Subject: Patrol robot for business parks and depots

Hello,

We guard business parks and depots at night and can't staff every round. We want a wheeled security patrol robot that follows a set route outdoors, streams video from all round in the dark, speaks to people and raises alarms. We would take 60 a year.

It must patrol for 8 hours at 1 m/s on one charge, and reach 1.7 m/s when an operator sends it to an alarm. Our sites have ramps of up to 8 degrees and lips of 15 mm, and now and then it will run into a kerb. From patrol speed it must stop within 0.6 m on wet paving. Anyone must be able to stop it by hand, and only our staff may set it going again. If it dies on a round, one person must be able to roll it away on level ground.

It works in rain and summer sun. People will lean on it: a 300 N shove against the top from someone in its way, or 200 N on anything that sticks out or on the skirt, must not break it or knock it over.

It travels in our vans, in a bay 1.35 m long, 0.95 m wide and 1.25 m high, and may weigh 120 kg ready to run. On top of that it carries 10 kg of our own equipment on its chassis. The cameras should sit at least 0.7 m up, to see over bollards and low planting. One person must be able to change the battery in the yard with hand tools, and lift no more than 20 kg.

We aim at a build cost of 16,000 euros each, and no more than 40,000 euros of tooling in all. How and where you make it is up to you.

Regards,
Fleet manager, site security

The designer's answer:

## What the route asks of the wheels

I budget 95 kg. My list of units adds up to nearer 104 kg, so driving loads use 104 plus the 10 kg of equipment, and tipping uses 95. I estimate the centre of mass 240 mm ahead of the rear axle and 272 mm up.

- **Ramp, 8°:** 114 × 9.81 × sin 8° = 156 N, or 12 N·m at each of two driven wheels of 310 mm.
- **Lip, 15 mm, from rest:** the 160 mm castors carry about 536 N. Lifting both at once takes 536 × 46.6 / 65 = 384 N, or 30 N·m a wheel. This sizes the drive.
- **Energy:** 146 W of electrics through 90 % converters, plus 30 W of rolling, is 192 W.

## Layout choices

| Question | Taken | Rejected | Why it loses |
|---|---|---|---|
| Drive and steering | Two driven rear wheels, two castors | Four driven wheels | Two more motors, reducers and large wheels in place of castors add about 11 kg, and double the bill for drives |
| All-round view | Four fixed cameras, 90° apart, 110° lenses | One turning camera | Needs a drive, a rotating seal and slip rings, and sees one way at a time |
| Battery | One lithium pack, 48 V 40 Ah, 15 kg | Lead-acid | 192 × 8 / 0.9 = 1,707 Wh at some 35 Wh/kg is 49 kg, too heavy to lift |
| Bodywork | Vacuum-formed ASA | Injection-moulded hood | A mould for a hood over 1 m long would take the tooling budget alone |
| Load path | Welded steel frame under a loose body | Load-bearing shell | Thin plastic would have to carry kerb blows and the turret |

## Wheel drive

Each motor gives 1.75 N·m at 3,000 rpm. Through a 25:1 planetary reducer at 94 %, that is 1.75 × 25 × 0.94 = 41 N·m rated and 82 peak, against the 30 needed. The reducer is rated at 110 N·m. Wheel speed is 120 rpm, or 1.95 m/s.

The reducer must not carry the wheel. Its shaft drives a hollow C45 axle through a 6 mm key, and the axle runs in two 6007 bearings, 36 mm between centres, in a bolted hub. At peak torque the key sees 8,200 N over 22 × 2.5 mm, or 149 MPa.

A spring-applied 2 N·m brake on each motor holds 2 × 25 = 50 N·m at the wheel. Grip is the real limit, because only the rear wheels brake. Nose down on wet paving (grip 0.42), locked wheels hold a slope of 0.42 × 266 / (510 + 0.42 × 279) = 0.178, about 10°. The controller therefore allows 8° nose first, at 0.5 m/s.

Each brake has a latching hand lever, reached under the tail's skirt.

## Kerbs, springs and the frame

Each wheel or castor hangs on a swing arm with a 43 N/mm coil-over damper. A rear wheel has about 37 mm of travel. The rear dampers sit 30 mm lower than the front ones, so that they keep their lever on the arm up to the bump ring.

I estimate a kerb strike at 6 kN on one castor. Its axle lies 220 mm below the rails, so that is 1,320 N·m, of which I assume that the near long rail takes about 830. In 30 × 30 tube with a 2 mm wall that would be 830,000 / 1,865 = 445 MPa, which fails even in S355. The long rails get a 4 mm wall: 830,000 / 2,840 = 292 MPa against 355 in the plain tube. A 9 mm screw hole in its top leaves 2,195 mm³; if the whole moment reaches it, that is 378 MPa, which fails. The holes have to move to the sides, at mid-height. The front beam, front lugs, posts and damper posts are S355 too.

## Turret and the 300 N shove

The turret stands on an 80 × 3 aluminium column, bolted to two cross tubes of the frame. The weakest section is at the cable port: 300 × 487 / 9,780 mm³ = 15 MPa before the hole's local peak, against about 110 in welded 6061.

The castors lift at 95 × 9.81 × 240 / 861 = 260 N. The robot then rocks back about 12° until the steel bumper bar lands. It takes 932 × 548 / 947 = 539 N to go over that, so it doesn't fall.

From behind, the rear wheels lift at about 290 N. The robot then rocks forward about 14° until the two front skirt stays land. They reach 12 mm below the skirt for this; if they ended above its edge, the plastic would take the landing. At 300 N they carry (300 × 923 − 932 × 210) / 295 = 275 N between them, which is 138 × 90 / 240 = 52 MPa in each, and it takes 932 × 505 / 923 = 510 N to go over them. Their ends are 88 mm up. With the front springs on their stops they sink by 37 mm, and an 8° ramp rises 43 mm under them: 80 in all.

From the side nothing catches it. It tips at 932 × 290 / 861 = 314 N at the upper ring, less as the springs lean, and at 246 N at the dome's crown. The wheels have to stand wider, and the body with them. At the crown, 300 N needs 300 × 1,100 / 932 = 354 mm in place of 290, or 64 more a side; the bay leaves 55 at most, so ballast low in the frame has to make up the rest, within the 120 kg.

A 200 N pull near an arm's tip puts about 200 × 229 / 90 = 510 N on its lower M4 insert. A skirt stay, 40 × 6, sees 200 × 160 / 240 = 133 of 235 MPa.

## Plastic body on a steel frame

The hood stands on four bonded brackets, 377 mm from the middle. Over 30 K it grows about 0.9 mm more than the steel at each end. The frame's holes leave 1.5 mm each way, which also takes weld scatter. The side panels have 6.6 mm holes under flanged M4 heads for the same reason. But black paint in summer sun can pass 70 °C, and over 50 K the hood grows 1.6 mm: both sets of holes have to be opened, under wider heads.

## Stopping

The red button, the tail's contact strip and a switch on each brake lever lie in series in both channels of a safety relay. It cuts the motor torque, the contactor and the brakes' supply, so that their springs close them. A key in the turret resets it. Six ultrasonic sensors give a separate stop that resets itself once the way is clear.

## Materials and processes at 60 a year

| Pieces | Material | Process | What it asks of the shape |
|---|---|---|---|
| Frame tubes | S235, S355 | Sawn, welded, powder coated | Mostly one 30 mm section, square cuts |
| Lugs, arms, stays | S235, S355 | Laser, some bent, welded | Flat outlines |
| Hood, rails, dome | ASA | Vacuum formed, routed | Draft, even wall, openings cut later |
| Lamp pods | ASA | Injection moulded | Four alike, so one small tool serves 240 a year |
| Scanner tower, arms, bezels | PA12 | Printed in powder | Hollow, with holes to empty the powder |
| Barrel, panels, electronics box | Aluminium 5052 | Laser, rolled or bent | Constant sheet |
| Hubs | Aluminium 6061 | Turned | Bearing seat and reducer pilot in one chucking |
| Axles | C45 | Turned, keyed | Seats and reducer bore in one chucking |
| Motors, reducers, wheels, castors, dampers, sensors, computer | – | Bought | – |

## Cables

The harness stays on the frame, with a slack loop to each rear arm. Lamps, range sensors, key switches and the charge socket unplug on their own backs. Power plugs are keyed, so plus and minus can't be swapped. Four leads climb inside the column.

## Assembly and service

1. Weld and coat the frame; fit bumper, battery, power units and electronics box.
2. Hang the castor and drive units, then the dampers.
3. Lower the finished body onto its four pilots and drive four screws from below.
4. Bolt on the column, lower the turret over it, plug in and close the dome.
5. Fit wheels, side sills and panels.

The battery slides out on its tray behind the left panel: nine panel screws, one clamp and four plugs, since the short power lead comes off at both ends. The electronics box is behind the right panel. A wheel comes straight out once the side sill is off.

## Check against the brief

| Target | Verdict |
|---|---|
| 8 h | Met by calculation with a new, warm pack: 1,920 × 0.9 / 192 = 9 h. Aged or chilled to 80 %, it gives 7.2 h and misses: it needs a larger pack, within 20 kg |
| 1.7 m/s | Met: 1.95, with an operator driving it remotely. Sent off alone it keeps to 1 m/s and misses, until the nose's new sensors cover 1.7 |
| 8° ramps | Met at a steady speed: the bumper grounds just under 12° with the springs level; rated at 10°. If a hard hit drives the rear springs to their stops, 28 mm lower, the steel bar skids at 8° |
| 15 mm lips | From rest it needs a grip of 0.66. Dry paving gives some 0.6 to 0.8, so there it isn't shown: the tyre's grip has to be measured, and larger castors fitted if it falls short. On wet paving (0.42) it is missed; with a run-up, to be tested. Stopped at a wet lip that is marked on its route, the controller backs off 0.5 m and takes that run-up, once; stopped anywhere else, it stands still and calls the operator, as it may have met a kerb or someone's foot. A run-up to 1 m/s brings 114 × 1² / 2 = 57 J, which wet grip gives within 57 / (0.42 × 582 − 30) = 0.27 m, and lifting the castors takes 536 × 0.015 = 8 J |
| Kerb strike | To be tested once the long rails' holes have moved and the front beam, still 2 mm thick, has been worked out; little or no margin in either, and a kerb over 88 mm meets the skirt's stays before the castors and can bend them |
| Stop in 0.6 m | Met by calculation: 0.15 + 1² / (2 × 1.75) = 0.44 m |
| Hand stop, staff reset | Met by the circuit above, if staff take the reset key away; it is drawn in its lock |
| Rolled away dead | To be tested; about 60 N with both levers pulled |
| 300 N shove | Missed from the side until the wheels stand wider and ballast is added. From front and behind met by calculation at the turret's upper ring, but from the front it rocks back onto its bumper, and from behind forward onto its front stays; the blow of that landing and the plastic dome to be tested |
| 200 N on skirt and projections | Tipping it sideways at an arm's top takes 932 × 290 / 875 = 309 N. The skirt's steel stays hold; the plastic between them, and the inserts in the printed parts, to be tested |
| Bay | Met: 1,205 × 840 × 1,100 mm, with the key in its lock |
| 120 kg | Met: 95 budgeted, about 104 by the list |
| 10 kg of equipment | Strength met on the frame's cross tubes (98 × 344 / 4 / 1,865 = 5 MPa of 235 in one); fitting missed, as there is no mount for it yet: the equipment's size has to be asked, the tubes need a plate for it, and room beside the column has to be found. The hood must not carry it |
| All-round view in the dark | To be tested at the edges of the panes |
| Cameras at 0.7 m | Met: 772 and 794 mm |
| Battery change | Met: the pack weighs 15 kg, and hand tools free it |
| Rain and sun | To be tested; the body is open below, so each unit is sealed in itself |
| Route, video, speech, alarms | Scanner, cameras, loudspeakers and LTE are in the model; the software has to be written and tested |
| Cost and tooling | Not costed: parts and tools have to be priced before release. Two drives, fixed cameras, formed panels and one small mould serve it |

Weak spots: the nose has no contact strip and relies on its range sensors. They could miss someone, so its two must become safety-rated ones that cut the torque and the brakes' supply without the controller; they cost more, their reach must cover the stop from 1.95 m/s, and they must still let the robot back away from a wall or a parked car. The bumper bar, 72 mm up, and the skirt's stays, 88 mm up, keep the robot off full kerbs, and a kerb that strikes the stays can bend them: each yields at 235 × 240 / 197 = 286 N. So may the landing after a hard push from behind. The nose needs a steel bar of its own to take both.

I haven't yet put the nose's new sensors or the equipment plate into the model that follows. Both hold up its release, as do the other changes named above.

design.py (build123d, millimetres) builds the pieces and their assembly, and ends with product, the parts list, where each made piece names the folder of its shop programs. Its other words: bodies: what moves as one, the first standing still; joins: how the copies of a body hold; joints: a tree, each at 0 in the pose drawn; stops: copies that meet at the end of a range; loops: pins that close a linkage; couples: gears, screws, belts and cables; rolls: how it runs on the floor; springs: their two ends; cables: drawn only; order: each copy with the way it comes from, and how far; show: about six seconds of the product at work; along: threaded on before the wire is fixed; carries: the load of its use; yearly: how many are made in a year; spec: the ratings, loads, sizes and flows of such a product; drives: what moves each axis; tools: tool points with their payload; unit: two parts of one bought reducer or screw. Part 1 of 5:

FILE: design.py
"""Wheeled security patrol robot. The nose points to -y, its left side is +x."""
import functools
import math

from build123d import *


SIDES = (1, -1)  # left, right
ENDS = (-1, 1)  # nose, tail
X, Y, Z = Vector(1, 0, 0), Vector(0, 1, 0), Vector(0, 0, 1)
UP = (Align.CENTER, Align.CENTER, Align.MIN)
DOWN = (Align.CENTER, Align.CENTER, Align.MAX)
CLEAR = {3: 3.4, 4: 4.5, 5: 5.5, 6: 6.6, 8: 9, 10: 11}  # clearance holes
PITCH = {3: 0.5, 4: 0.7, 5: 0.8, 6: 1, 8: 1.25, 10: 1.5}
CLINCH = {4: (5.4, 7.9, 2), 6: (8.7, 11, 4)}  # shank, body, height
RIVET_NUT = {4: (6, 1, 9, 11, 4.5, 4.7), 6: (9, 1.5, 13, 18, 6.5, 7.2), 8: (11, 0.6, 12, 17, 8, 9)}  # hole, head thick and across, length, thread, neck
SMALL_RIVET_HEAD, HEAT_RIVET_HEAD, RIVET_HEAD = RIVET_NUT[4][1], RIVET_NUT[6][1], RIVET_NUT[8][1]
INSERT_D, INSERT_L, BOSS_D, BOSS_H = 5, 8, 12, 12  # M4 heat-set insert, and the boss that takes it
BIG_INSERT, SUNK_HEAD = (7, 12), 2.24  # M6 heat-set insert; a countersunk head, in diameters
BOND, EDGE = 0.2, 0.5  # glue line, lead-in chamfer
EDGE_BREAK = 0.3  # taken off the cut edges of panels, bands and battery tray before they are coated
# Circular connectors by their thread: M8 and M12 to IEC 61076-2, M23 for a servo motor, and two-pole M25 (40 A) and M32 (80 A) for 48 V
# Across, thread's length, length if straight; height and reach of the arm if angled
PLUGS = {8: (10, 7, 32, 19, 24), 12: (15, 9, 45, 27, 29), 23: (28, 10, 72, 30, 48), 25: (32, 10, 62, 30, 44), 32: (40, 12, 80, 36, 52)}
POWER_POLES, PLUG_KEY = {25: (3.6, 10), 32: (6, 14)}, (4, 5, 9)  # the two pins across and apart; the key wide, deep and long
PANEL_SOCKETS = {8: (10, 1, 12, 13, 3), 12: (16, 1.5, 15, 20, 4)}  # thread in the wall, its pitch and length; flange across and thick

# Body: the arch that hood, rails and panels follow
SKIRT, HALF_LENGTH = 100, 540
NOSE_R, SHOULDER_R = 800, 265
DRAFT, NOSE_END, SHOULDER_END = 3, 13, 85  # slope of the arch's normal at the skirt and where each arc ends
HOOD_HALF, HOOD_WALL, JOGGLE_RUN, LAP = 315, 3.5, 9, 15
RAIL_R, RAIL_WALL, RAIL_EDGE_R = 250, 3, 25
HALF_WIDTH, LEAN, PANEL_T = 402, 3, 2
PANEL_MARGIN, SCREW_MARGIN, WINDOW_MARGIN = 1, 11, 24  # from the edge of the rail's flat
PANEL_SCREW_ANGLES, SILL_SCREW_Y, SILL_SCREW_UP = (19, 85.7), 192, 13
PANEL_HOLE = 6.6  # under flanged heads: the rail grows 1 more than the panel toward each end in 30 K
SIDE_SILL, SIDE_SILL_SCREW_Y = (940, 25, 10), 62
TURRET_Y = -15
COLLAR_TOP, COLLAR_R, COLLAR_DRAFT, COLLAR_EDGE_R, COLLAR_BLEND = 492, 254, 15, 9, 20
TAIL_Y, TAIL_R, SLOPE_Y, SLOPE = 360, 72, 318, 30
COLLAR_HOLE = 340
GLOW_Z, GLOW_H, GLOW_T, GLOW_LEAD_Y = 473, 12, 4, 290
LAMP_X, LAMP_Z, LAMP_Y, LAMP_D, LAMP_DEEP = 187, 336, 502, 42, 8
LAMP_THREAD, LAMP_STUD, LAMP_ACCESS = 12, 11, 40  # the hole lets a box spanner reach the lamp's nut
POD_D, POD_TAPER, POD_WALL, POD_DRAFT, POD_EDGE_R, POD_CORNER_R, POD_BLEND, POD_LIP, POD_HOLE = 60, 11, 2.5, 1.5, 3, 0.8, 6, 0.8, LAMP_THREAD + 0.2
POD_LAND = 0.7  # the lip ends square to the hood, not in a feather edge
SONAR_X, SONAR_Z, SIDE_SONAR = 242, 186, (-195, 146)  # on the panel: along it, and up from the skirt
SONAR_L, SONAR_H, SONAR_THIN, SONAR_THICK, SONAR_RIDGE, SONAR_PITCH, SONAR_EYE, SONAR_SCREWS = 92, 40, 5, 19, 9, 36, 19, 70
SONAR_DIP = 6  # of the transducers against the base, which leans back 9 degrees on the nose and 3 on the sides
STOP_Y, STOP_HOLE, STOP_TRAVEL = -345, 16.5, 4
MAIN_KEY, KEY_HOLE = (-340, 236), 12.2
STAY_X, STAY_Z, STAY_W, STAY_T, STAY_BEND_R, STAY_PAD = 135, 125, 40, 6, 9, (36, 32)
PANEL_NUT, RAIL_HOLE = (18, 1.2, 8, RAIL_WALL), 8.2  # plate across and thick, collar across and high
CHARGE_Z, CHARGE_HOLE = 186, 22.5
LEAD_HOLE, TRUNK_HOLE = 11, 25  # the first passes a straight M8 plug or a socket's stub, the second a straight M12 plug
STUB_D, STUB_L, TAIL_L = 10, 8, 26  # an M8 socket on a sensor's back; how deep a key switch and the charge socket reach

# Scanner tower
TOWER_FRONT, TOWER_Y, TOWER_R, TOWER_TOP, TOWER_WALL = 262, 378, 56, 688, 2.5
TOWER_CORNER_R, TOWER_BROW_R, TOWER_EDGE_R, TOWER_CHEEK_Y, TOWER_SHELF = 20, 40, 3, 340, 5
TOWER_SCREW_X, TOWER_SCREW_Y, TOWER_WELL = 38, (288, 352), 56
SCANNER_D, SCANNER_Z, SCANNER_H, SCANNER_WINDOW = 103, 606, 72, (14, 62)
SCANNER_SCREWS, SCANNER_TAP, SCANNER_GLAND = 32, 12, (10, 10, 7)  # gland across, long, and above the base
TOWER_DOOR, TOWER_HATCH, TOWER_LEAD_Y = 22, 44, 292  # the lead's way forward into the tower, and down

# Turret
FOAM_T, FOAM_FITTED, GASKET_W = 6, 4, 16  # closed-cell EPDM gaskets and pads, squeezed by a third
THICK_FOAM_T, THICK_FOAM_FITTED = 10, 7  # between body and frame, which differ by up to 2
BARREL_R, BARREL_T, BARREL_Z, BARREL_TOP, SHELL_PLAY = 202, 2, COLLAR_TOP + THICK_FOAM_FITTED, 868, 0.5
BAND_T, LOWER_BAND, UPPER_BAND, SEAM_ANGLE, BAND_GAP, BAND_HOLE = 1.5, (589, 607), (855, 877), 160, 0.3, 5  # the gap in degrees
HEIGHT, DOME_CENTRE, DOME_R, DOME_WALL = 1100, 855, 202.7, 3
EYE_Z, WINDOW_D, WINDOW_T, LENS_D, LENS_L, PUPIL_D = 772, 70, 3, 24, 5, 26
SLEEVE_D, SLEEVE_L, LENS_GASKET, SEAL_BEAD, SEAL_INSET = 30, 4, (34, LENS_D - 2, FOAM_T), (3, 1), 2
BEZEL_W, BEZEL_ABOVE, BEZEL_BELOW, BEZEL_PROUD, BEZEL_BEVEL, BEZEL_SCREW = 104, 49, 114, 12, 1.2, 95
CAMERA_D, CAMERA_L, CAMERA_BORE, CAMERA_SCREWS, CAMERA_LEAD, MOUNT_PITCH, MOUNT_W, MOUNT_EYE, MOUNT_T = 54, 48, 58, 36, 17, 80, 16, 28, 1.5
ARM_Z, ARM_SEMI, ARM_BULGE, ARM_DROP, ARM_AHEAD, ARM_OUT = 794, (61, 148), (32, 19), 64, 17, 53  # the bulge inward and outward
ARM_SWING, ARM_FLARE, ARM_FACE, ARM_LEDGE, ARM_LEDGE_R, ARM_EDGE_R, ARM_WALL = 13, 3.5, 55, 91, 4, 2, 2.5
NECK_D, NECK_BLEND, ARM_RING_D, ARM_RING_H = (98, 88), 8, 78, 4
NECK_WALL, NECK_FLANGE, NECK_RIB, NECK_SEAL_D, STRAP_T = 5, 8, 24, 96, 3
POWDER_HOLE, POWDER_PITCH, ARM_DRAIN, ARM_DRAIN_AT = 10, 74, 5, (5, -143, -1)  # the drain is at the lowest point of the blade's hollow
STUD_ANGLE, STUD_Z, STUD_HOLE, TURRET_KEY_Z = 61, 799, 10.2, 636
COLUMN_D, COLUMN_WALL, COLUMN_PORT, COLUMN_PORT_Z = 80, 3, 25, 50
FOOT_D, FOOT_BOLT, FOOT_HOLE, PLATE_T = 230, 70, 60, 8
CAP_D, CAP_PCD, CAP_HOLE, DOWEL, DOWEL_ANGLES, DOWEL_HOLE, DOWEL_MOUTH = 130, 108, 50, (8, 24), (0, 160), 8.5, 13
RING_D, RING_RIM, RING_HUB, SPOKE_W, UPPER_RING_Z = 2 * (BARREL_R - BARREL_T) - 0.3, 18, 134, 50, 857
LOWER_RING_D, LOWER_RING_Z, LOWER_RING_T, TRIM_WALL, TRIM_GRIP, TRIM_SQUEEZE = 386, 592, 4, 4, 6, 1
PUCK_X, WHIP_X, RESET_X, WHIP_HOLE, PUCK_HOLE, SHELF_Y, SHELF_W = 100, 158, -100, 8.2, 12.2, 100, 30

# Frame
TUBE, TUBE_WALL, TUBE_R, VENT = 30, 2, 3, 9
LONG_RAIL_WALL, LONG_RAIL_R = 4, 6  # the long rails carry a kerb's blow from the front arms back to the posts
FRAME_X, FRAME_Y, FRAME_Z, SILL_Z, SILL_Y = 187, 420, 300, 125, (-112, 92)
FRAME_TOP, FRAME_UNDER, FRAME_SIDE = FRAME_Z + TUBE / 2, FRAME_Z - TUBE / 2, FRAME_X + TUBE / 2
FRONT_BEAM_L, REAR_SILL_L, LUG_T, SHEET_T = 644, 560, 6, 2
FLOOR_Z = SILL_Z - TUBE / 2
BODY_LUG, BODY_LUG_TOP, BRACKET_X, BRACKET_Y, BODY_SCREW_PITCH = (44, 56), 309, 150, 377, 24
BRACKET_BASE, BRACKET_T, BRACKET_RIB, BRACKET_FOOT = (16, 46, 18), 6, (30, 4), (44, 84)
PILOT_D, PILOT_TIP, PILOT_L, BODY_PLAY = 11, 4, 14, 3  # the play takes a welded frame's scatter, and the hood's growth in the sun

# Suspension
PIN_D, PIN_L, PIVOT_D, PIVOT_L, BUSH_D, BUSH_L, BUSH_FLANGE, LUG_R = 12, 120, 26, 105, 14, 12, 1, 16
LUG_GAP, PIN_HOLE = PIN_L - 2 * LUG_T + 0.2, PIN_D + 0.2  # the nut draws the lugs onto the pin's shoulder, which leaves the arm 1 of end play
EYE_D, EYE_W, EYE_R, EYE_HOLE, LOWER_EYE_Z, DAMPER_L = 16, 40, 16, 10.5, 230, 135
DAMPER_POST_T, DAMPER_POST_W, LUG_CHEEK = 8, (56, 48), 16  # the post's width at the rail and at the eye
DAMPER_X, DAMPER_Y = FRAME_SIDE + DAMPER_POST_T + EYE_W / 2, (-300, 210)
REAR_DROP = 30  # the rear dampers and their posts stand lower, so that they keep their lever on the arm until the bump ring is flat
DAMPER_AT = (DAMPER_Y[0], LOWER_EYE_Z), (DAMPER_Y[1], LOWER_EYE_Z - REAR_DROP)  # the lower eyes, front and rear
BUMP, DROOP, SPRING_D, SPRING_WIRE, SPRING_SEATS = 14, 5, 36, 5, (26, 109)
ARM_X, ARM_T = DAMPER_X + EYE_W / 2, 8  # inner face of the rear arm, and of the front arm's web
REAR_PIVOT_X, REAR_PIVOT_Y = 210, 132

# Wheels
TYRE_D, TYRE_W, RIM_D, BEAD_D, AXLE_Y, WHEEL_X = 310, 80, 236, 214, 275, 330
AXLE_Z = TYRE_D / 2
WHEEL_PCD, WHEEL_PILOT, WHEEL_DISC, SPOKES, TREAD_BLOCKS = 70, 40, 10, 6, 28
CASTOR_X, CASTOR_Y = 246, -290
CASTOR_D, CASTOR_W, CASTOR_H, CASTOR_TRAIL, CASTOR_PLATE, CASTOR_HOLES = 160, 40, 195, 55, (140, 110, 4), (105, 80)
FRONT_PIVOT_Z = CASTOR_H + LUG_T + PIVOT_D / 2
GUARD_T, GUARD_Z, GUARD_REACH, GUARD_W, GUARD_SCREW, GUARD_TAPER, GUARD_BEND_R = 1.5, 175, 112, (90, 140), (25, 74), 50, 2  # from the axle
GUARD_KNEE, GUARD_LEAN = 120, 15  # from there up it leans outward, past the head of the damper's upper bolt

# Wheel drive, along the axle from the arm's inner face
HUB_SPIGOT, HUB_FLANGE, HUB_FLANGE_T, HUB_BODY, HUB_START, HUB_END, HUB_PCD, HUB_PILOT = 80, 116, 10, 76, 1, 81, 100, 56
BEARING_BORE, BEARING_D, BEARING_W, BEARING_AT = 35, 62, 14, (16, 52)  # 6007-2RS; clearance C3, as both rings are pressed
BEARING_END, HUB_SEAT = BEARING_AT[1] + BEARING_W, BEARING_D - 0.02  # N7, for an aluminium housing
SEAL_BORE, SEAL_W, SEAL_AT = 40, 7, 73
AXLE_START, AXLE_FLANGE, AXLE_FLANGE_AT, WHEEL_FACE, AXLE_BORE, AXLE_KEYED, AXLE_RELIEF = 10, 86, 84, 96, 20, 45, 28
AXLE_END, AXLE_SEAT, AXLE_FIT, AXLE_PILOT = WHEEL_FACE + 4, BEARING_BORE + 0.01, AXLE_BORE + 0.02, WHEEL_PILOT - 0.06  # k6, H7, f8
BORE_GROOVE = 65, 2.15  # DIN 472 62 x 2
CLIP_T, CLIP_GROOVE, CLIP_GROOVE_W = 1.5, 33, 1.6  # DIN 471 35 x 1.5
KEY, KEY_L, KEYWAY_TO = 6, 28, 12.8  # DIN 6885
REDUCER_L, REDUCER_D, MOTOR_PCD, MOTOR_PILOT, MOTOR_SHAFT, MOTOR_D, MOTOR_L, MOTOR_CAP_L = 86, 80, 90, 60, 14, 76, 96, 48
LEVER_AT, LEVER_L, LEVER_THROW = 14, 210, 20  # the brake's hand release, behind the motor's end
RELEASE_SWITCH, RELEASE_SWITCH_AT, RELEASE_PORT_AT = (22, 28, 32), 25, 31  # over the lever's cam, behind the motor's end
MOTOR_BLOCK, MOTOR_BLOCK_AT, MOTOR_PORT_AT = (32, 28, 58), 31, {23: 44, 12: 12}  # sockets for power and feedback, from the motor's end
RATIO, MOTOR_TORQUE, MOTOR_RPM, EFFICIENCY = 25, 1.75, 3000, 0.94

# Bumper
BUMPER_TUBE, BUMPER_Y, BUMPER_Z, BUMPER_STRAIGHT, BUMPER_R, BUMPER_SWEEP, BUMPER_END = 25, 624, 85, 540, 110, 42, 50
EDGE_DEPTH, EDGE_H, BUMPER_BOLT_Z, EDGE_LEAD_X = 18, 18, (130, 175), -185
PLUG_HEAD, PLUG_L, PLUG_GRIP = 4, 13, 0.08

# Battery and electrics
BATTERY, BATTERY_Y, TRAY_TOP = (360, 168, 145), sum(SILL_Y) / 2, 128  # it slides out along its tray, through the left service opening
GRIP, GRIP_Z, GRIP_LIP = (38, 110, 50), 88, (10, 16)  # a handhold in each end: deep, wide, high; its lip thick and high
TRAY_W, TRAY_WINDOW, TRAY_WINDOW_X = SILL_Y[1] - SILL_Y[0] - TUBE, (120, 70, 15), 300
BATTERY_SOCKETS, BATTERY_BOSS = {"power": (-58, 36, 32, -90), "charge": (68, 72, 12, 0), "key": (-68, 102, 8, 90)}, 8  # in its left end: rearward, up, thread, turn
TRAY_T, CLAMP_T, CLAMP_W, CLAMP_LIP, CLAMP_FOOT, CLAMP_SCREW = 4, 4, 70, 30, 38, (26, 20)
PAD = (18, 60)
HEAT_PLATE, HEAT_Y, HEAT_T, HEAT_SCREW_Y, HEAT_NOTCH = (400, 250), -275, 4, (-325, -165), (122, -345)
HEAT_TOP = FRAME_TOP + HEAT_RIVET_HEAD + HEAT_T
EAR_T, SOCKET_D, SOCKET_H = 2, 9, 6
# Units on two ears: length, width, height, screws apart, lead outlets; and where each stands (x, y, turn) on the frame, or in the electronics box
# Their ports: x, y, thread, and the turn of an angled plug's lead from y
DRIVER, DRIVER_AT = (110, 76, 34, 124, []), [(100, -196, 0), (-100, -196, 180)]
DRIVER_PORTS = {"motor": (38, 0, 23, 0), "supply": (-38, 0, 25, 0), "encoder": (0, -22, 12, 0), "control": (0, 22, 12, 0)}
CONTACTOR, CONTACTOR_AT = (84, 56, 58, 98, []), [(0, -262, 0)]
CONTACTOR_PORTS = {"power": (18, 0, 32, -60), "coil": (-26, 14, 12, 0), "precharge": (-26, -14, 8, 0)}
PRECHARGE, PRECHARGE_AT = (50, 16, 16, 62, [(0, 0)]), [(0, -168, 0)]
CONVERTER, CONVERTER_AT = (74, 50, 26, 88, [(-20, -16), (20, -16)]), [(112, -276, 180), (-112, -276, 180)]
# The fuse block hangs on two tabs outside the left rail, its plugs toward the service opening; its x runs rearward and its y up
FUSE, FUSE_Y, FUSE_Z, FUSE_EAR_T, FUSE_COVER, FUSE_TAB = (260, 56, 40, 276, []), -55, 332, 5, (150, 10, 30), (24, 52)
FUSE_PORTS = {"24 V": (-115, 0, 12, 0), "12 V": (-87, 0, 12, 0), "contactor": (-47, 0, 32, 0), "left": (3, 0, 25, 0), "right": (51, 0, 25, 0), "battery": (101, 0, 32, 180)}
COMPUTER, COMPUTER_AT = (126, 96, 36, 140, []), [(-68, 30, 90)]
COMPUTER_PORTS, COMPUTER_PORT, COMPUTER_PORT_Z = (34, 14, -6), (8, 14, 12), 18  # in its upper end: recorder, network, board
# The safety relay hangs from a top-hat rail (EN 60715, 35 x 7.5) under the box's top wall, and lies flat over the sockets' leads
RELAY, RELAY_X, RELAY_Z, RELAY_STEP, RELAY_GRIP = (99, 114, 22.5), 52, 64, (22, 14), 3.5  # the step holds a row of plug-in terminals
DIN_RAIL, DIN_TROUGH, DIN_T, DIN_SCREW_Z, END_CLAMP = (35, 7.5, 42), 27, 1, (49, 68), (44, 20, 6)
RECORDER, RECORDER_AT = (96, 40, 18, 110, []), [(66, -26, 0)]
SPLITTER, SPLITTER_AT = (176, 30, 22, 190, []), [(0, e * FRAME_Y, 90 + 90 * e) for e in ENDS]
SPLITTER_PORTS = [(0, 0, 12, 0), *[(s * x, 0, 8, 0) for x in range(22, 77, 18) for s in SIDES]]
# In the dome, on the upper ring
SWITCH, SWITCH_AT = (170, 64, 40, 184, []), [(0, SHELF_Y, 0)]
SWITCH_PORTS = {name: (32 * i, 16 * j, 12, 0) for name, i, j in (
    ("right", -2, -1), ("scanner", -1, -1), ("network", 0, -1), ("turret", 1, -1), ("left", 2, -1), ("rear", -2, 1), ("router", 1, 1), ("front", 2, 1), ("spare", -1, 1))}
ROUTER, ROUTER_AT = (88, 88, 28, 102, [(x, -35) for x in (-30, -10, 10, 30)]), [(0, -128, 90)]
SPEAKER_AT, SPEAKER_HOLE, SPEAKER_SCREWS = [(s * 75, -352) for s in SIDES], 60, 54
FAN_AT, FAN_HOLE, FAN_SCREWS, FAN_H, FAN_SLOT, FAN_PITCH, FAN_GUARD_T = (0, -352), 57, 50, 25, 6, 10, 4
# The electronics box stands on edge behind the right panel, its lid outward; its x runs rearward and its y down
PILLAR_L, BUFFER_H, BUFFER_STUD, BUFFER_X, BUFFER_Y, BAR_W, BAR_T = 90, 15, 18, 125, (-86, 106), 24, 8
LID_SEAT = SHEET_T + PILLAR_L
BOX, BOX_Y, BOX_Z = (280, 240, LID_SEAT - FOAM_FITTED), -55, 310
BOX_BEND_R, LID_LIP, LID_PLAY, SEALANT = 2, 20, 3, 10
FILTER, FILTER_CUT, FILTER_SCREWS, FILTER_AT, FILTER_DEEP = (116, 12), 92, 102, [(-59, 54), (59, -54)], (30, 6)  # inlet low over the computer, outlet high
SOCKET_X, SOCKET_Y = range(-35, 101, 27), (-101, -69)
SOCKET_ROWS = (("24 V", "right driver", "contactor", "left driver", "12 V"), ("front", "reset", "network", "turret", "strip", "rear"))
BOX_SOCKETS = {name: (x, y, 8 if name in ("reset", "strip") else 12) for y, row in zip(SOCKET_Y, SOCKET_ROWS) for x, name in zip(SOCKET_X, row)}
# M8 sockets in its end walls, just behind the service opening: which end, and y
WALL_SOCKETS, WALL_SOCKET_Z = {"stop": (-1, -62), "ring": (1, -62), "left release": (1, -38), "right release": (1, -14)}, 48
HOLDER_BASE, HOLDER_RISE = (13, 13, 3), 7.5
BOARD, BOARD_AT, BOARD_CORNER_R, STANDOFF_L = (146, 96, 1.6), (60, 52), 3, 10
BOARD_HOLES = [(i * (BOARD[0] / 2 - 5), j * (BOARD[1] / 2 - 5)) for i in (-1, 0, 1) for j in SIDES]
BOARD_PLUGS = {"front": (-52, -31), "reset": (-29.5, -31), "turret": (-10, -31), "strip": (16, -31), "rear": (43.5, -31),
               "24 V": (-60, -15), "right driver": (-41, -15), "contactor": (-20, -17), "left driver": (3, -15), "12 V": (29, -15),
               "computer": (-62, 11), "relay": (6, 1), "stop": (-30, 40), "fan": (-14, 40), "right release": (66, -2), "left release": (66, 12), "ring": (66, 26)}


def sin(a):
    return math.sin(math.radians(a))


def cos(a):
    return math.cos(math.radians(a))


def tan(a):
    return math.tan(math.radians(a))


def place(origin, z_dir=Z, x_dir=None):
    """A piece's origin there, with its z axis that way."""
    return Plane(origin, x_dir=x_dir or (Y if abs(Vector(z_dir).X) > 0.9 else X), z_dir=z_dir).location


def facing(origin, normal):
    """On a wall: z out of it, y up."""
    return place(origin, normal, Z.cross(normal))


def way(location, sign=1):
    return tuple(round(v, 5) for v in Plane(location).z_dir * sign)


def spot(location, x=0, y=0, z=0):
    return tuple(round(v, 2) for v in (location * Pos(x, y, z)).position)


FLIP = Rot(180, 0, 0)


@functools.cache
def arch_arcs():
    """Half the arch from the skirt to the crown: centre y, centre z, radius, first and last angle of each arc."""
    y, z, arcs = HALF_LENGTH, SKIRT, []
    for r, a, b in ((NOSE_R, DRAFT, NOSE_END), (SHOULDER_R, NOSE_END, SHOULDER_END), (None, SHOULDER_END, 90)):
        r = r or y / cos(a)
        arcs.append((y - r * cos(a), z - r * sin(a), r, a, b))
        y, z = arcs[-1][0] + r * cos(b), arcs[-1][1] + r * sin(b)
    return arcs


def arch_point(angle, inset=0):
    y, z, r, _, _ = next(arc for arc in arch_arcs() if angle <= arc[4])
    return y + (r - inset) * cos(angle), z + (r - inset) * sin(angle)


def on_hood(x, end, y=None, z=None):
    """The place on the hood's outside at that height, or that far from the middle."""
    for cy, cz, r, _, last in arch_arcs():
        share = (z - cz) / r if y is None else (y - cy) / r
        angle = math.degrees(math.asin(min(share, 1)) if y is None else math.acos(min(share, 1)))
        if angle <= last:
            break
    y, z = arch_point(angle)
    return facing((x, end * y, z), Vector(0, end * cos(angle), sin(angle)))


def on_tail(x, y):
    """The place on the collar's flat top or on its slope."""
    return Pos(x, y, COLLAR_TOP - max(y - SLOPE_Y, 0) * tan(SLOPE)) * Rot(-SLOPE * (y > SLOPE_Y), 0, 0)


def on_barrel(angle, z):
    """The place on the barrel's outside, so many degrees from the front toward the left."""
    normal = Vector(sin(angle), -cos(angle), 0)
    return facing(Vector(0, TURRET_Y, z) + normal * BARREL_R, normal)


def on_panel(side):
    """The middle of a side panel's lower outer edge."""
    return facing((side * HALF_WIDTH, 0, SKIRT), Vector(side * cos(LEAN), 0, sin(LEAN)))


RAIL_CROWN_X = HOOD_HALF - RAIL_R * sin(DRAFT)
RAIL_FACE = PANEL_T  # behind the panel's outside


def rail_inset(x, wall=0):
    """How far the rail's round has fallen from the arch."""
    return RAIL_R - math.sqrt((RAIL_R - wall) ** 2 - (x - RAIL_CROWN_X) ** 2)


def side_point(angle, margin):
    """A point of the rail's flat, that far inside its edge: along the panel, and up it."""
    z = SKIRT
    for _ in range(6):
        x = HALF_WIDTH - RAIL_FACE - (z - SKIRT) * tan(LEAN)
        y, z = arch_point(angle, rail_inset(x))
    margin += RAIL_EDGE_R * tan((math.degrees(math.acos((x - RAIL_CROWN_X) / RAIL_R)) - LEAN * sin(angle)) / 2)
    return y - margin * cos(angle), (z - SKIRT) / cos(LEAN) - margin * sin(angle)


def side_outline(margin, bottom, corner_r):
    with BuildSketch() as outline:
        with BuildLine():
            angles = (DRAFT, NOSE_END, 37, 61, SHOULDER_END)
            for a, b in zip(angles, angles[1:]):
                points = [side_point(t, margin) for t in (a, (a + b) / 2, b)]
                ThreePointArc(*points)
                ThreePointArc(*[(-u, v) for u, v in points])
            (u, v), (u0, v0) = side_point(SHOULDER_END, margin), side_point(DRAFT, margin)
            ThreePointArc((u, v), (0, side_point(90, margin)[1]), (-u, v))
            Polyline((u0, v0), (u0, -2 * WINDOW_MARGIN), (-u0, -2 * WINDOW_MARGIN), (-u0, v0))
        make_face()
        split(bisect_by=Plane((0, bottom, 0), z_dir=Y))
        fillet(outline.vertices().group_by(Axis.Y)[0], corner_r)
    return outline.sketch


def rail_screws():
    """The panel's screws round the arch; the first, at the crown, locates it."""
    half = [side_point(a, SCREW_MARGIN) for a in PANEL_SCREW_ANGLES] + [(side_point(DRAFT, SCREW_MARGIN)[0] - 1, SILL_SCREW_UP)]
    return [(0, round(side_point(90, SCREW_MARGIN)[1]))] + [(s * round(u), round(v)) for u, v in half for s in SIDES]


TURRET = Pos(0, TURRET_Y, 0)
LAMPS = [facing((s * LAMP_X, e * LAMP_Y, LAMP_Z), Y * e) for e in ENDS for s in SIDES]
LAMP_SEATS = [on_hood(s * LAMP_X, e, z=LAMP_Z) for e in ENDS for s in SIDES]
HOOD_SONARS = [on_hood(s * SONAR_X, e, z=SONAR_Z) for e in ENDS for s in SIDES]
SIDE_SONARS = [on_panel(s) * Pos(s * SIDE_SONAR[0], SIDE_SONAR[1]) for s in SIDES]
STOP_SEAT, CHARGE_SEAT = on_hood(0, -1, y=-STOP_Y), on_hood(0, 1, z=CHARGE_Z)
STAY_SEATS = [on_hood(s * STAY_X, e, z=STAY_Z) for e in ENDS for s in SIDES]
TOWER_SEATS = [on_tail(s * TOWER_SCREW_X, y) for y in TOWER_SCREW_Y for s in SIDES]
TAIL_TANGENT = math.degrees(math.asin((COLLAR_R - TAIL_R) / (TAIL_Y - TURRET_Y)))
GLOW_SEAT = facing((-(COLLAR_R + (COLLAR_TOP - GLOW_Z - GLOW_H / 2) * tan(COLLAR_DRAFT) - (GLOW_LEAD_Y - TURRET_Y) * sin(TAIL_TANGENT)) / cos(TAIL_TANGENT), GLOW_LEAD_Y, GLOW_Z + GLOW_H / 2),
                   Vector(-cos(TAIL_TANGENT) * cos(COLLAR_DRAFT), sin(TAIL_TANGENT) * cos(COLLAR_DRAFT), sin(COLLAR_DRAFT)))
HOOD_HOLES = [*[(p, LAMP_ACCESS) for p in LAMP_SEATS], *[(p, LEAD_HOLE) for p in HOOD_SONARS], (STOP_SEAT, STOP_HOLE), (CHARGE_SEAT, CHARGE_HOLE), (GLOW_SEAT, LEAD_HOLE), (on_tail(0, TOWER_LEAD_Y), TRUNK_HOLE),
              *[(p, CLEAR[4]) for p in TOWER_SEATS + [q * Pos(s * SONAR_SCREWS / 2, 0) for q in HOOD_SONARS for s in SIDES]]]
BEZELS = [on_barrel(a, EYE_Z) for a in (0, 180)]
ARMS = [on_barrel(90 * s, ARM_Z) for s in SIDES]
STUDS = [on_barrel(s * STUD_ANGLE, STUD_Z) for s in SIDES]
DIAGONALS = (45, 135, 225, 315)
DOME_SCREW_Z = UPPER_RING_Z + PLATE_T / 2  # four screws through the upper band
EYES = [(0, EYE_Z), (180, EYE_Z), (90, ARM_Z), (270, ARM_Z)]
BARREL_HOLES = [*[(a, z, CAMERA_BORE) for a, z in EYES], *[(a, z + s * MOUNT_PITCH / 2, CLEAR[4]) for a, z in EYES for s in SIDES],
                *[(a, EYE_Z - BEZEL_SCREW, CLEAR[4]) for a in (0, 180)], *[(s * STUD_ANGLE, STUD_Z, STUD_HOLE) for s in SIDES],
                (0, TURRET_KEY_Z, KEY_HOLE), *[(a, DOME_SCREW_Z, CLEAR[4]) for a in DIAGONALS]]  # angle, height, diameter


# ---------------------------------------------------------------- bodywork

def arch(inset, drop=20):
    """The arch seen from the side, run on below the skirt."""
    with BuildSketch() as outline:
        with BuildLine():
            for _, _, _, a, b in arch_arcs()[:2]:
                points = [arch_point(t, inset) for t in (a, (a + b) / 2, b)]
                ThreePointArc(*points)
                ThreePointArc(*[(-y, z) for y, z in points])
            (y, z), (y0, z0) = arch_point(SHOULDER_END, inset), arch_point(DRAFT, inset)
            ThreePointArc((y, z), (0, arch_point(90, inset)[1]), (-y, z))
            y1 = y0 + (z0 - SKIRT + drop) * tan(DRAFT)
            Polyline((y0, z0), (y1, SKIRT - drop), (-y1, SKIRT - drop), (-y0, z0))
        make_face()
    return outline.face()


def teardrop(grow):
    """The collar seen from above."""
    front, rear, c, s = COLLAR_R + grow, TAIL_R + grow, cos(TAIL_TANGENT), sin(TAIL_TANGENT)
    with BuildSketch() as outline:
        with BuildLine():
            ThreePointArc((-front * c, TURRET_Y + front * s), (0, TURRET_Y - front), (front * c, TURRET_Y + front * s))
            Line((front * c, TURRET_Y + front * s), (rear * c, TAIL_Y + rear * s))
            ThreePointArc((rear * c, TAIL_Y + rear * s), (0, TAIL_Y + rear), (-rear * c, TAIL_Y + rear * s))
            Line((-rear * c, TAIL_Y + rear * s), (-front * c, TURRET_Y + front * s))
        make_face()
    return outline.face()


def collar_wall(inset, z0, z1):
    """The collar's drafted wall as a solid between two heights."""
    with BuildPart() as wall:
        with BuildSketch(Plane.XY.offset(z0)):
            add(teardrop((COLLAR_TOP - z0) * tan(COLLAR_DRAFT) - inset / cos(COLLAR_DRAFT)))
        extrude(amount=z1 - z0, taper=COLLAR_DRAFT)
    return wall.part


def tail_slope(inset):
    return Plane(on_tail(0, TOWER_Y)).offset(-inset)


@functools.cache
def hood_body(inset, run_on=0):
    """Nose, deck, tail and collar as one solid, that far inside the outer face. Each edge steps down to a lap under the rail."""
    base = 330
    with BuildPart() as collar:
        add(collar_wall(inset, base, COLLAR_TOP - inset))
        split(bisect_by=tail_slope(inset), keep=Keep.BOTTOM)
        fillet([e for e in collar.edges().filter_by(Axis.X) if e.center().Z > base + 1], 3 * COLLAR_EDGE_R - inset)
        fillet([e for e in collar.edges() if min(v.Z for v in e.vertices()) > base + 1 and not (e.geom_type == GeomType.LINE and abs((e % 0).X) > 0.99)], COLLAR_EDGE_R - inset)
    shift = inset * 0.2
    lap = [(x, rail_inset(max(x, HOOD_HALF), RAIL_WALL) + BOND) for x in (HOOD_HALF - 1, HOOD_HALF + LAP / 2, HOOD_HALF + LAP)]
    lap[-1] = (lap[-1][0] + run_on, lap[-1][1] + run_on * (lap[-1][1] - lap[-2][1]) / (LAP / 2))
    edge = [(HOOD_HALF - 1 - JOGGLE_RUN - shift, 0), (lap[0][0] - shift, lap[0][1]), *lap[1:]]
    with BuildPart() as body:
        extrude(Plane.YZ * arch(inset), amount=edge[0][0], both=True)
        add(collar.part)
        fillet([e for e in body.edges() if base < e.center().Z < arch_point(90, inset)[1] + 1 and e.bounding_box().max.X < edge[0][0] - 1 and e.bounding_box().min.X > 1 - edge[0][0]
                and arch_distance(e @ 0.5, inset) < 0.01 and not (e.geom_type == GeomType.LINE and abs((e % 0).X) > 0.99)], COLLAR_BLEND + inset)
        for side in SIDES:
            loft([Plane.YZ.offset(side * x) * arch(inset + down) for x, down in edge], ruled=True)
    return body.part


def arch_distance(point, inset):
    return min(abs(math.hypot(abs(point.Y) - y, point.Z - z) - r + inset) for y, z, r, _, _ in arch_arcs())


def make_hood():
    with BuildPart() as hood:
        add(hood_body(0))
        add(hood_body(HOOD_WALL, 5), mode=Mode.SUBTRACT)
        split(bisect_by=Plane.XY.offset(SKIRT))
        with Locations((0, TURRET_Y, COLLAR_TOP)):
            Cylinder(COLLAR_HOLE / 2, 4 * HOOD_WALL, mode=Mode.SUBTRACT)
        for seat, d in HOOD_HOLES:
            with Locations(seat):
                Cylinder(d / 2, 4 * HOOD_WALL, mode=Mode.SUBTRACT)
    return hood.part


@functools.cache
def rail_body(inset, start):
    """The left rail as a solid: a round along the arch, cut off by the leaning side."""
    drop = 60
    with BuildPart() as body:
        extrude(Plane.YZ.offset(start - 20) * arch(inset, drop), amount=RAIL_CROWN_X + RAIL_R - inset - start + 20, dir=X)
        fillet([e for e in body.faces().sort_by(Axis.X)[-1].edges() if e.center().Z > SKIRT - drop + 1], RAIL_R - inset)
        side = Plane(on_panel(1)).offset(-RAIL_FACE - inset)
        split(bisect_by=side, keep=Keep.BOTTOM)
        fillet([e for e in body.faces().filter_by(side).sort_by(Axis.X)[-1].edges() if e.center().Z > SKIRT - drop + 1], RAIL_EDGE_R - inset)
        split(bisect_by=Plane.YZ.offset(start))
    return body.part


def service_opening():
    """Open below, so that a wheel comes straight out."""
    return side_outline(WINDOW_MARGIN, -WINDOW_MARGIN, 12)


def make_side_rail():
    with BuildPart() as rail:
        add(rail_body(0, HOOD_HALF))
        add(rail_body(RAIL_WALL, HOOD_HALF - 3), mode=Mode.SUBTRACT)
        split(bisect_by=Plane.XY.offset(SKIRT))
        with BuildSketch(Plane(on_panel(1))):  # service opening
            add(service_opening())
            with Locations(*rail_screws()):
                Circle(RAIL_HOLE / 2)
        extrude(amount=-RAIL_FACE - RAIL_WALL - 1, mode=Mode.SUBTRACT)
    return rail.part


def make_panel_nut():
    """A round plate bonded behind the rail's flat; its threaded collar stands in the rail's hole and locates it"""
    across, t, collar, height = PANEL_NUT
    with BuildPart() as fastener:
        Cylinder(across / 2, t, align=UP)
        Cylinder(collar / 2, height, align=DOWN)
        Hole(2)
    return fastener.part


SILL_TAPS, SILL_HOLES = [(s * SILL_SCREW_Y, 0, 4) for s in SIDES], [(s * SIDE_SILL_SCREW_Y, 0, CLEAR[6]) for s in SIDES]


def make_side_sill():
    """Backs the panel's lower edge and ties it to the frame; it comes off for a wheel"""
    with BuildPart() as sill:
        Box(*SIDE_SILL, align=DOWN)
        with Locations(*[h[:2] for h in SILL_TAPS]):
            Hole(2)
        with Locations(*[h[:2] for h in SILL_HOLES]):
            CounterSinkHole(CLEAR[6] / 2, SUNK_HEAD * 3, counter_sink_angle=90)
    return sill.part


def side_panel(side):
    with BuildPart() as panel:
        with BuildSketch():
            add(side_outline(PANEL_MARGIN, 0.5, 3))
            with Locations(rail_screws()[0], *[(side * SIDE_SONAR[0] + s * SONAR_SCREWS / 2, SIDE_SONAR[1]) for s in SIDES]):
                Circle(CLEAR[4] / 2, mode=Mode.SUBTRACT)
            with Locations(*rail_screws()[1:], *[(x, SILL_SCREW_UP) for x, _, _ in SILL_TAPS]):
                Circle(PANEL_HOLE / 2, mode=Mode.SUBTRACT)
            with Locations((side * SIDE_SONAR[0], SIDE_SONAR[1])):
                Circle(LEAD_HOLE / 2, mode=Mode.SUBTRACT)
            if side == 1:
                with Locations(MAIN_KEY):
                    Circle(KEY_HOLE / 2, mode=Mode.SUBTRACT)
        extrude(amount=-PANEL_T)
    return panel.part


def make_left_panel():
    return side_panel(1)


def make_right_panel():
    return side_panel(-1)


def collar_below(inset, drop, base):
    """The collar as a solid, up to that far under its top and its slope."""
    with BuildPart() as collar:
        add(collar_wall(inset, base, COLLAR_TOP - drop))
        split(bisect_by=tail_slope(drop * cos(SLOPE)), keep=Keep.BOTTOM)
    return collar.part


def make_light_ring():
    """Flexible LED strip round the collar; it follows the edge down the slope and round the tail."""
    with BuildPart() as ring:
        add(collar_below(-GLOW_T, COLLAR_TOP - GLOW_Z - GLOW_H, LAMP_Z))
        add([collar_below(-2 * GLOW_T, COLLAR_TOP - GLOW_Z, FRAME_Z), collar_wall(-BOND, FRAME_Z, COLLAR_TOP)], mode=Mode.SUBTRACT)
    return ring.part


def pod_cone(inset):
    r = POD_D / 2 - inset
    with BuildPart() as cone:
        with Locations((0, 0, -inset)):
            Cone(r + (90 + inset) * tan(POD_TAPER), r + inset * tan(POD_TAPER), 90, align=DOWN)
        fillet(cone.edges().sort_by(Axis.Z)[-1], max(POD_EDGE_R - inset, POD_CORNER_R))
    return cone.part


def pod_cup(grow):
    """The lamp's recess."""
    r, depth = LAMP_D / 2 + 0.2 + grow, LAMP_DEEP + grow
    with BuildPart() as cup:
        Cone(r, r + depth * tan(POD_DRAFT), depth, align=DOWN)
        fillet(cup.edges().sort_by(Axis.Z)[0], POD_CORNER_R + grow)
    return cup.part


def hood_behind_pod(grow=0):
    return LAMPS[0].inverse() * Solid.extrude(Plane.YZ * arch(-BOND / 2 - grow), X * HOOD_HALF)


@functools.cache
def pod_on_hood():
    """The pod's cone, blended into a lip that stands on the hood with a square land."""
    with BuildPart() as blended:
        add(LAMPS[0].inverse() * Solid.extrude(Plane.YZ * arch(-BOND - POD_LIP), X * HOOD_HALF))
        add(pod_cone(0))
        fillet(blended.edges().filter_by(lambda e: e.geom_type == GeomType.BSPLINE), POD_BLEND)
        add(pod_cone(-POD_BLEND / 2), mode=Mode.INTERSECT)
        add(hood_behind_pod(POD_LAND), mode=Mode.SUBTRACT)
        thicken(blended.faces().filter_by(GeomType.CYLINDER).sort_by(SortBy.AREA)[-1], 2 * POD_LAND)
    return blended.part


def pod_room():
    with BuildPart() as room:
        add(pod_cone(POD_WALL))
        add(pod_cup(POD_WALL), mode=Mode.SUBTRACT)
        fillet(room.edges().group_by(Axis.Z)[-1].sort_by(SortBy.RADIUS)[0], POD_CORNER_R)
    return room.part


def make_lamp_pod():
    """Its face is z = 0; its back follows the hood."""
    with BuildPart() as pod:
        add(pod_on_hood())
        add([pod_room(), pod_cup(0), hood_behind_pod()], mode=Mode.SUBTRACT)
        Hole(POD_HOLE / 2)
    return pod.part


def make_lamp():
    """LED lamp with an M8 socket in its stud; its back is z = 0."""
    with BuildPart() as lamp:
        Cylinder(LAMP_D / 2, LAMP_DEEP + 1, align=UP)
        chamfer(lamp.edges().filter_by(GeomType.CIRCLE), 1)
        Cylinder(LAMP_THREAD / 2, LAMP_STUD, align=DOWN)
        add(rear_port(LAMP_STUD) * port(8), mode=Mode.SUBTRACT)
        with Locations((0, 0, LAMP_DEEP - 4)):  # reflector and lens
            Cone(8, LAMP_D / 2 - 4, 5, align=UP, mode=Mode.SUBTRACT)
            Cone(7, 4, 4, align=UP)
        for k in (1, 2):  # the reflector's ribs
            with Locations((0, 0, LAMP_DEEP - 4 + 1.5 * k)):
                Torus(8 + 3 * k, 0.8)
    return lamp.part


def make_range_sensor():
    """Two ultrasonic transducers that stand out of a sloping roof and look level."""
    with BuildPart() as sensor:
        with BuildSketch(Plane.YZ):
            Polygon((-SONAR_H / 2, 0), (SONAR_H / 2, 0), (SONAR_H / 2, SONAR_THIN), (SONAR_RIDGE - SONAR_H / 2, SONAR_THICK), (-SONAR_H / 2, SONAR_THIN), align=None)
        extrude(amount=SONAR_L / 2, both=True)
        fillet(sensor.edges().filter_by(lambda e: e.center().Z > 1), 1.5)
        with Locations(Pos(0, 2, SONAR_THICK) * Rot(SONAR_DIP, 0, 0)):
            with GridLocations(SONAR_PITCH, 0, 2, 1):
                Cylinder(SONAR_EYE / 2, SONAR_THICK - SONAR_THIN, align=DOWN)
                Cylinder(SONAR_EYE / 2 - 2.5, 1, align=DOWN, mode=Mode.SUBTRACT)
        with GridLocations(SONAR_SCREWS, 0, 2, 1):
            Cylinder(2, 9, align=UP, mode=Mode.SUBTRACT)
        Cylinder(STUB_D / 2, STUB_L, align=DOWN)  # its socket stands through the wall
        add(rear_port(STUB_L) * port(8), mode=Mode.SUBTRACT)
    return sensor.part


def tower_outline(inset):
    with BuildSketch() as outline:
        with Locations((0, TOWER_FRONT + inset)):
            Rectangle(2 * (TOWER_R - inset), TOWER_Y - TOWER_FRONT - inset, align=(Align.CENTER, Align.MIN))
        fillet(outline.vertices().group_by(Axis.Y)[0], TOWER_CORNER_R - inset)
        with Locations((0, TOWER_Y)):
            Circle(TOWER_R - inset)
    return outline.face()


def tower_body(inset, floor):
    """The tower as a solid, its underside that far above the collar's top and slope."""
    back, bend = TOWER_Y + 2 * TOWER_R, SLOPE_Y + floor * tan(SLOPE / 2)
    with BuildPart() as body:
        with BuildSketch(Plane.YZ) as profile:
            Polygon((TOWER_FRONT + inset, COLLAR_TOP + floor), (bend, COLLAR_TOP + floor), (back, COLLAR_TOP + floor - (back - bend) * tan(SLOPE)),
                    (back, TOWER_TOP - inset), (TOWER_FRONT + inset, TOWER_TOP - inset), align=None)
            fillet(profile.vertices().group_by(Axis.Y)[-1].sort_by(Axis.X)[0], TOWER_BROW_R - inset)
        extrude(amount=2 * TOWER_R, both=True)
        extrude(tower_outline(inset), amount=HEIGHT, mode=Mode.INTERSECT)
    return body.part


def make_scanner_tower():
    with BuildPart() as room:
        add(tower_body(TOWER_WALL, TOWER_WALL / cos(SLOPE)))
        with Locations(*TOWER_SEATS):
            Cylinder(BOSS_D / 2, BOSS_H, align=UP, mode=Mode.SUBTRACT)
        with Locations((0, TOWER_Y, SCANNER_Z - TOWER_SHELF)):
            Box(200, SCANNER_D + 2 + 2 * TOWER_WALL, 200, align=UP, mode=Mode.SUBTRACT)
    with BuildPart() as tower:
        add(tower_body(0, 0))
        fillet(tower.edges().filter_by(lambda e: e.center().Z > TOWER_TOP - TOWER_BROW_R + 1 and not (e.geom_type == GeomType.LINE and abs((e % 0).X) > 0.99)), TOWER_EDGE_R)
        add(room.part, mode=Mode.SUBTRACT)
        with BuildSketch(Plane.XY.offset(SCANNER_Z)):  # the scanner slides in from behind, under the cap
            with Locations((0, TOWER_Y)):
                Circle(SCANNER_D / 2 + 1)
            with Locations((0, TOWER_CHEEK_Y)):
                Rectangle(200, 200, align=(Align.CENTER, Align.MIN))
        extrude(amount=SCANNER_H + 1, mode=Mode.SUBTRACT)
        with Locations((0, TOWER_Y, SCANNER_Z)):
            with GridLocations(SCANNER_SCREWS, 0, 2, 1):
                Cylinder(CLEAR[6] / 2, 2 * TOWER_SHELF, align=DOWN, mode=Mode.SUBTRACT)
            Box(TOWER_DOOR, TOWER_Y - TOWER_LEAD_Y, TOWER_DOOR, align=(Align.CENTER, Align.MAX, Align.MIN), mode=Mode.SUBTRACT)
            with Locations((0, 0, -2 * TOWER_SHELF)):
                Cylinder(TOWER_WELL / 2, 300, align=DOWN, mode=Mode.SUBTRACT)
        with Locations(on_tail(0, TOWER_LEAD_Y)):
            Cylinder(TOWER_HATCH / 2, 4 * TOWER_WALL, mode=Mode.SUBTRACT)
        with Locations(*TOWER_SEATS):
            Cylinder(INSERT_D / 2, 2 * (INSERT_L + 1.5), mode=Mode.SUBTRACT)
    return tower.part


SCANNER_OUTLET = place((0, -SCANNER_D / 2 - SCANNER_GLAND[1], SCANNER_GLAND[2]), Y)

def make_scanner():
    """Its lead leaves the side of its base."""
    with BuildPart() as scanner:
        Cylinder(SCANNER_D / 2, SCANNER_H, align=UP)
        with Locations((0, 0, SCANNER_WINDOW[0])):
            add(tube_ring(SCANNER_D + 2, SCANNER_D - 8, SCANNER_WINDOW[1] - SCANNER_WINDOW[0]), mode=Mode.SUBTRACT)
        chamfer([e for e in scanner.edges().filter_by(GeomType.CIRCLE) if e.radius > SCANNER_D / 2 - 1], 1.5)  # bright rims above and below the window
        with Locations(SCANNER_OUTLET):
            Cylinder(SCANNER_GLAND[0] / 2, 2 * SCANNER_GLAND[1], align=UP)
        with GridLocations(SCANNER_SCREWS, 0, 2, 1):
            Cylinder(3, SCANNER_TAP, align=UP, mode=Mode.SUBTRACT)
    return scanner.part


def make_scanner_window():
    return tube_ring(SCANNER_D - 1, SCANNER_D - 8, SCANNER_WINDOW[1] - SCANNER_WINDOW[0])


# ---------------------------------------------------------------- turret

def tube_ring(outside, inside, length, edge=0):
    with BuildPart() as ring:
        Cylinder(outside / 2, length, align=UP)
        Cylinder(inside / 2, length, align=UP, mode=Mode.SUBTRACT)
        if edge:
            chamfer(ring.edges().filter_by(GeomType.CIRCLE), edge)
    return ring.part


def rolled_shell(inside_r, thickness, z0, z1, holes):
    with BuildPart() as shell:
        with Locations((0, 0, z0)):
            add(tube_ring(2 * (inside_r + thickness), 2 * inside_r, z1 - z0))
        for angle, z, d in holes:
            with Locations(TURRET.inverse() * on_barrel(angle, z)):
                Cylinder(d / 2, 30, mode=Mode.SUBTRACT)
    return shell.part


BAND_R, LOWER_BAND_R = BARREL_R + SHELL_PLAY, BARREL_R + BOND
BAND_HOLES = [(a, DOME_SCREW_Z, BAND_HOLE) for a in DIAGONALS]


def make_barrel():
    return rolled_shell(BARREL_R - BARREL_T, BARREL_T, BARREL_Z, BARREL_TOP, BARREL_HOLES)


def make_lower_band():
    """An open hoop: it is sprung over the painted barrel and closes on the adhesive."""
    with BuildPart() as band:
        with BuildSketch(Plane.XZ.rotated((0, 0, SEAM_ANGLE - 90))):
            with Locations((LOWER_BAND_R, LOWER_BAND[0])):
                Rectangle(BAND_T, LOWER_BAND[1] - LOWER_BAND[0], align=Align.MIN)
        revolve(axis=-Axis.Z, revolution_arc=360 - BAND_GAP)
    return band.part


def make_upper_band():
    """The strap that joins dome and barrel."""
    return rolled_shell(BAND_R, BAND_T, *UPPER_BAND, BAND_HOLES)


def make_turret_gasket():
    return tube_ring(2 * BARREL_R + 4, 2 * BARREL_R + 4 - 2 * GASKET_W, THICK_FOAM_T)


def dome_body(inset, bottom):
    with BuildPart() as body:
        with BuildSketch(Plane.XZ):
            with Locations((0, DOME_CENTRE)):
                Ellipse(DOME_R - inset, HEIGHT - DOME_CENTRE - inset)
            with Locations((0, bottom)):
                Rectangle(HEIGHT, HEIGHT, align=Align.MIN, mode=Mode.INTERSECT)
        revolve(axis=Axis.Z)
    return body.part


def make_dome():
    with BuildPart() as dome:
        add(dome_body(0, BARREL_TOP + 0.5))
        add(dome_body(DOME_WALL, BARREL_TOP - 2), mode=Mode.SUBTRACT)
    return dome.part


def barrel_side(grow=0):
    """The barrel, as seen from a piece that sits on it."""
    return Solid.make_cylinder(BARREL_R + grow, 600, Plane((0, -300, -BARREL_R), x_dir=-Z, z_dir=Y))


def bezel_outline(inset):
    with BuildSketch() as outline:
        with Locations((0, (BEZEL_ABOVE - BEZEL_BELOW) / 2)):
            SlotOverall(BEZEL_ABOVE + BEZEL_BELOW - 2 * inset, BEZEL_W - 2 * inset, rotation=90)
    return outline.sketch


def seal_bead(track):
    """Sealant in a groove round a cover's back, outside its screws; the cover is screwed on while it is wet"""
    with BuildPart() as bead:
        extrude(track, amount=BEZEL_PROUD, both=True)
        add(barrel_side(SEAL_BEAD[1]), mode=Mode.INTERSECT)
        add(barrel_side(), mode=Mode.SUBTRACT)
    return bead.part


def make_bezel_seal():
    with BuildSketch() as track:
        add(bezel_outline(SEAL_INSET))
        add(bezel_outline(SEAL_INSET + SEAL_BEAD[0]), mode=Mode.SUBTRACT)
    return seal_bead(track.sketch)


def make_neck_seal():
    with BuildSketch() as track:
        Circle(NECK_SEAL_D / 2)
        Circle(NECK_SEAL_D / 2 - SEAL_BEAD[0], mode=Mode.SUBTRACT)
    return seal_bead(track.sketch)


def make_bezel():
    with BuildPart() as bezel:
        with BuildSketch(Plane.XY.offset(-8)):
            add(bezel_outline(-1))
        extrude(amount=BEZEL_PROUD + 8, taper=10)
        fillet(bezel.edges().group_by(Axis.Z)[-1], 3)
        add([barrel_side(), make_bezel_seal()], mode=Mode.SUBTRACT)
        with Locations((0, 0, BEZEL_PROUD)):
            Hole(WINDOW_D / 2 + BOND, WINDOW_T)
        chamfer(bezel.faces().sort_by(Axis.Z)[-1].inner_wires()[0].edges(), BEZEL_BEVEL)
        Cylinder(CAMERA_BORE / 2, 40, mode=Mode.SUBTRACT)
        with BuildSketch(Plane.XY.offset(BEZEL_PROUD - 3)):  # hollow behind
            with Locations((0, -(BEZEL_SCREW + MOUNT_PITCH / 2) / 2)):
                RectangleRounded(70, 40, 12)
        extrude(amount=-30, mode=Mode.SUBTRACT)
        with Locations((0, MOUNT_PITCH / 2), (0, -MOUNT_PITCH / 2), (0, -BEZEL_SCREW)):
            Cylinder(INSERT_D / 2, 2 * (INSERT_L + 0.6), mode=Mode.SUBTRACT)
    return bezel.part


ARM_WINDOW = Pos(0, 0, ARM_FACE) * Rot(-ARM_FLARE, 0, 0)
BLADE = Pos(-ARM_AHEAD, -ARM_DROP, ARM_OUT) * Rot(-ARM_FLARE, 0, 0) * Rot(0, 0, -ARM_SWING)


def half_oval(inset, bulge, keep):
    with BuildPart() as half:
        Sphere(100, rotation=(90, 90, 0))
        split(bisect_by=Plane.XY, keep=keep)
        scale(by=tuple((semi - inset) / 100 for semi in (*ARM_SEMI, bulge)), about=(0, 0, 0))
    return half.part


def paddle(inset):
    """The left arm's blade: a flattened oval, fuller toward the barrel, and planed off from edge to edge above a ledge."""
    with BuildPart() as planer:
        with Locations((0, -ARM_LEDGE - inset, -inset)):
            Box(300, 300, 60, align=(Align.CENTER, Align.MIN, Align.MIN))
        fillet(planer.edges().filter_by(Axis.X).group_by(Axis.Z)[0].sort_by(Axis.Y)[0], ARM_LEDGE_R + inset)
    with BuildPart() as blade:
        with Locations(BLADE):
            add([half_oval(inset, bulge, keep) for bulge, keep in zip(ARM_BULGE, (Keep.BOTTOM, Keep.TOP))])
        with Locations(ARM_WINDOW):
            add(planer.part, mode=Mode.SUBTRACT)
        if not inset:
            planed = blade.faces().filter_by(GeomType.BSPLINE, reverse=True)
            fillet(planed.edges().filter_by(GeomType.LINE, reverse=True), ARM_EDGE_R)
    return blade.part


def neck():
    """The arm's stem, blended into the barrel over a lip of 1."""
    with BuildPart() as stem:
        with Locations((0, 0, -8)):
            Cone(NECK_D[0] / 2, NECK_D[1] / 2, ARM_OUT + 4, align=UP)
        add(barrel_side(1))
        fillet(stem.edges().filter_by(lambda e: e.geom_type == GeomType.BSPLINE), NECK_BLEND)
        Cylinder(NECK_D[0] / 2 + NECK_BLEND, 4 * ARM_OUT, mode=Mode.INTERSECT)
        add(barrel_side(), mode=Mode.SUBTRACT)
    return stem.part


@functools.cache
def make_left_arm():
    with BuildPart() as room:
        with Locations((0, 0, -8)):
            Cone(NECK_D[0] / 2 - NECK_WALL, NECK_D[1] / 2 - NECK_WALL, ARM_OUT + 4, align=UP)
        split(bisect_by=Plane.XY.offset(NECK_FLANGE))
        Box(NECK_RIB, 2 * NECK_D[0], 4 * ARM_OUT, mode=Mode.SUBTRACT)  # two ribs take the inserts
        add(paddle(ARM_WALL))
        with Locations(ARM_WINDOW * Pos(0, 0, -WINDOW_T - ARM_WALL)):  # the window's seat
            Cylinder(ARM_RING_D / 2 + ARM_WALL, 20, align=UP, mode=Mode.SUBTRACT)
        Cylinder(CAMERA_BORE / 2 + ARM_WALL, 200, mode=Mode.SUBTRACT)  # a tube parts the camera from the blade's hollow
    with BuildPart() as arm:
        add(neck())
        add(paddle(0))
        add(room.part, mode=Mode.SUBTRACT)
        Cylinder(CAMERA_BORE / 2, 200, mode=Mode.SUBTRACT)
        with Locations(ARM_WINDOW * Pos(0, 0, -WINDOW_T)):
            Cylinder(ARM_RING_D / 2 + BOND, 10, align=UP, mode=Mode.SUBTRACT)
        with GridLocations(0, MOUNT_PITCH, 1, 2):
            Cylinder(INSERT_D / 2, 2 * (INSERT_L + 1), mode=Mode.SUBTRACT)
        with GridLocations(POWDER_PITCH, 0, 2, 1):  # the powder leaves here; the barrel shuts them
            Cylinder(POWDER_HOLE / 2, 2 * NECK_FLANGE + 2, mode=Mode.SUBTRACT)
        with Locations(BLADE * place(ARM_DRAIN_AT, (0, -1, -1))):
            Cylinder(ARM_DRAIN / 2, 4 * ARM_WALL, align=UP, mode=Mode.SUBTRACT)
        add(make_neck_seal(), mode=Mode.SUBTRACT)
    return arm.part


def make_right_arm():
    with BuildPart() as arm:
        add(mirror(make_left_arm(), Plane.YZ, mode=Mode.PRIVATE))
    return arm.part


ARM_RING = ARM_RING_D, WINDOW_D + 2 * BOND, ARM_RING_H, EDGE


def make_arm_ring():
    return tube_ring(*ARM_RING)


def make_camera_window():
    """Black acrylic that passes the infrared lamps."""
    return tube_ring(WINDOW_D, SLEEVE_D + BOND, WINDOW_T)


LENS_SLEEVE = SLEEVE_D, PUPIL_D + BOND, SLEEVE_L, 0.3


def make_lens_sleeve():
    """Runs right through the pane, so that no light passes inside it from the lamps' ring to the clear middle."""
    return tube_ring(*LENS_SLEEVE)


def make_lens_gasket():
    """Black foam that sticks to the sleeve's back and grips the lens, down to the camera's face; the lamps lie outside it"""
    return tube_ring(*LENS_GASKET)
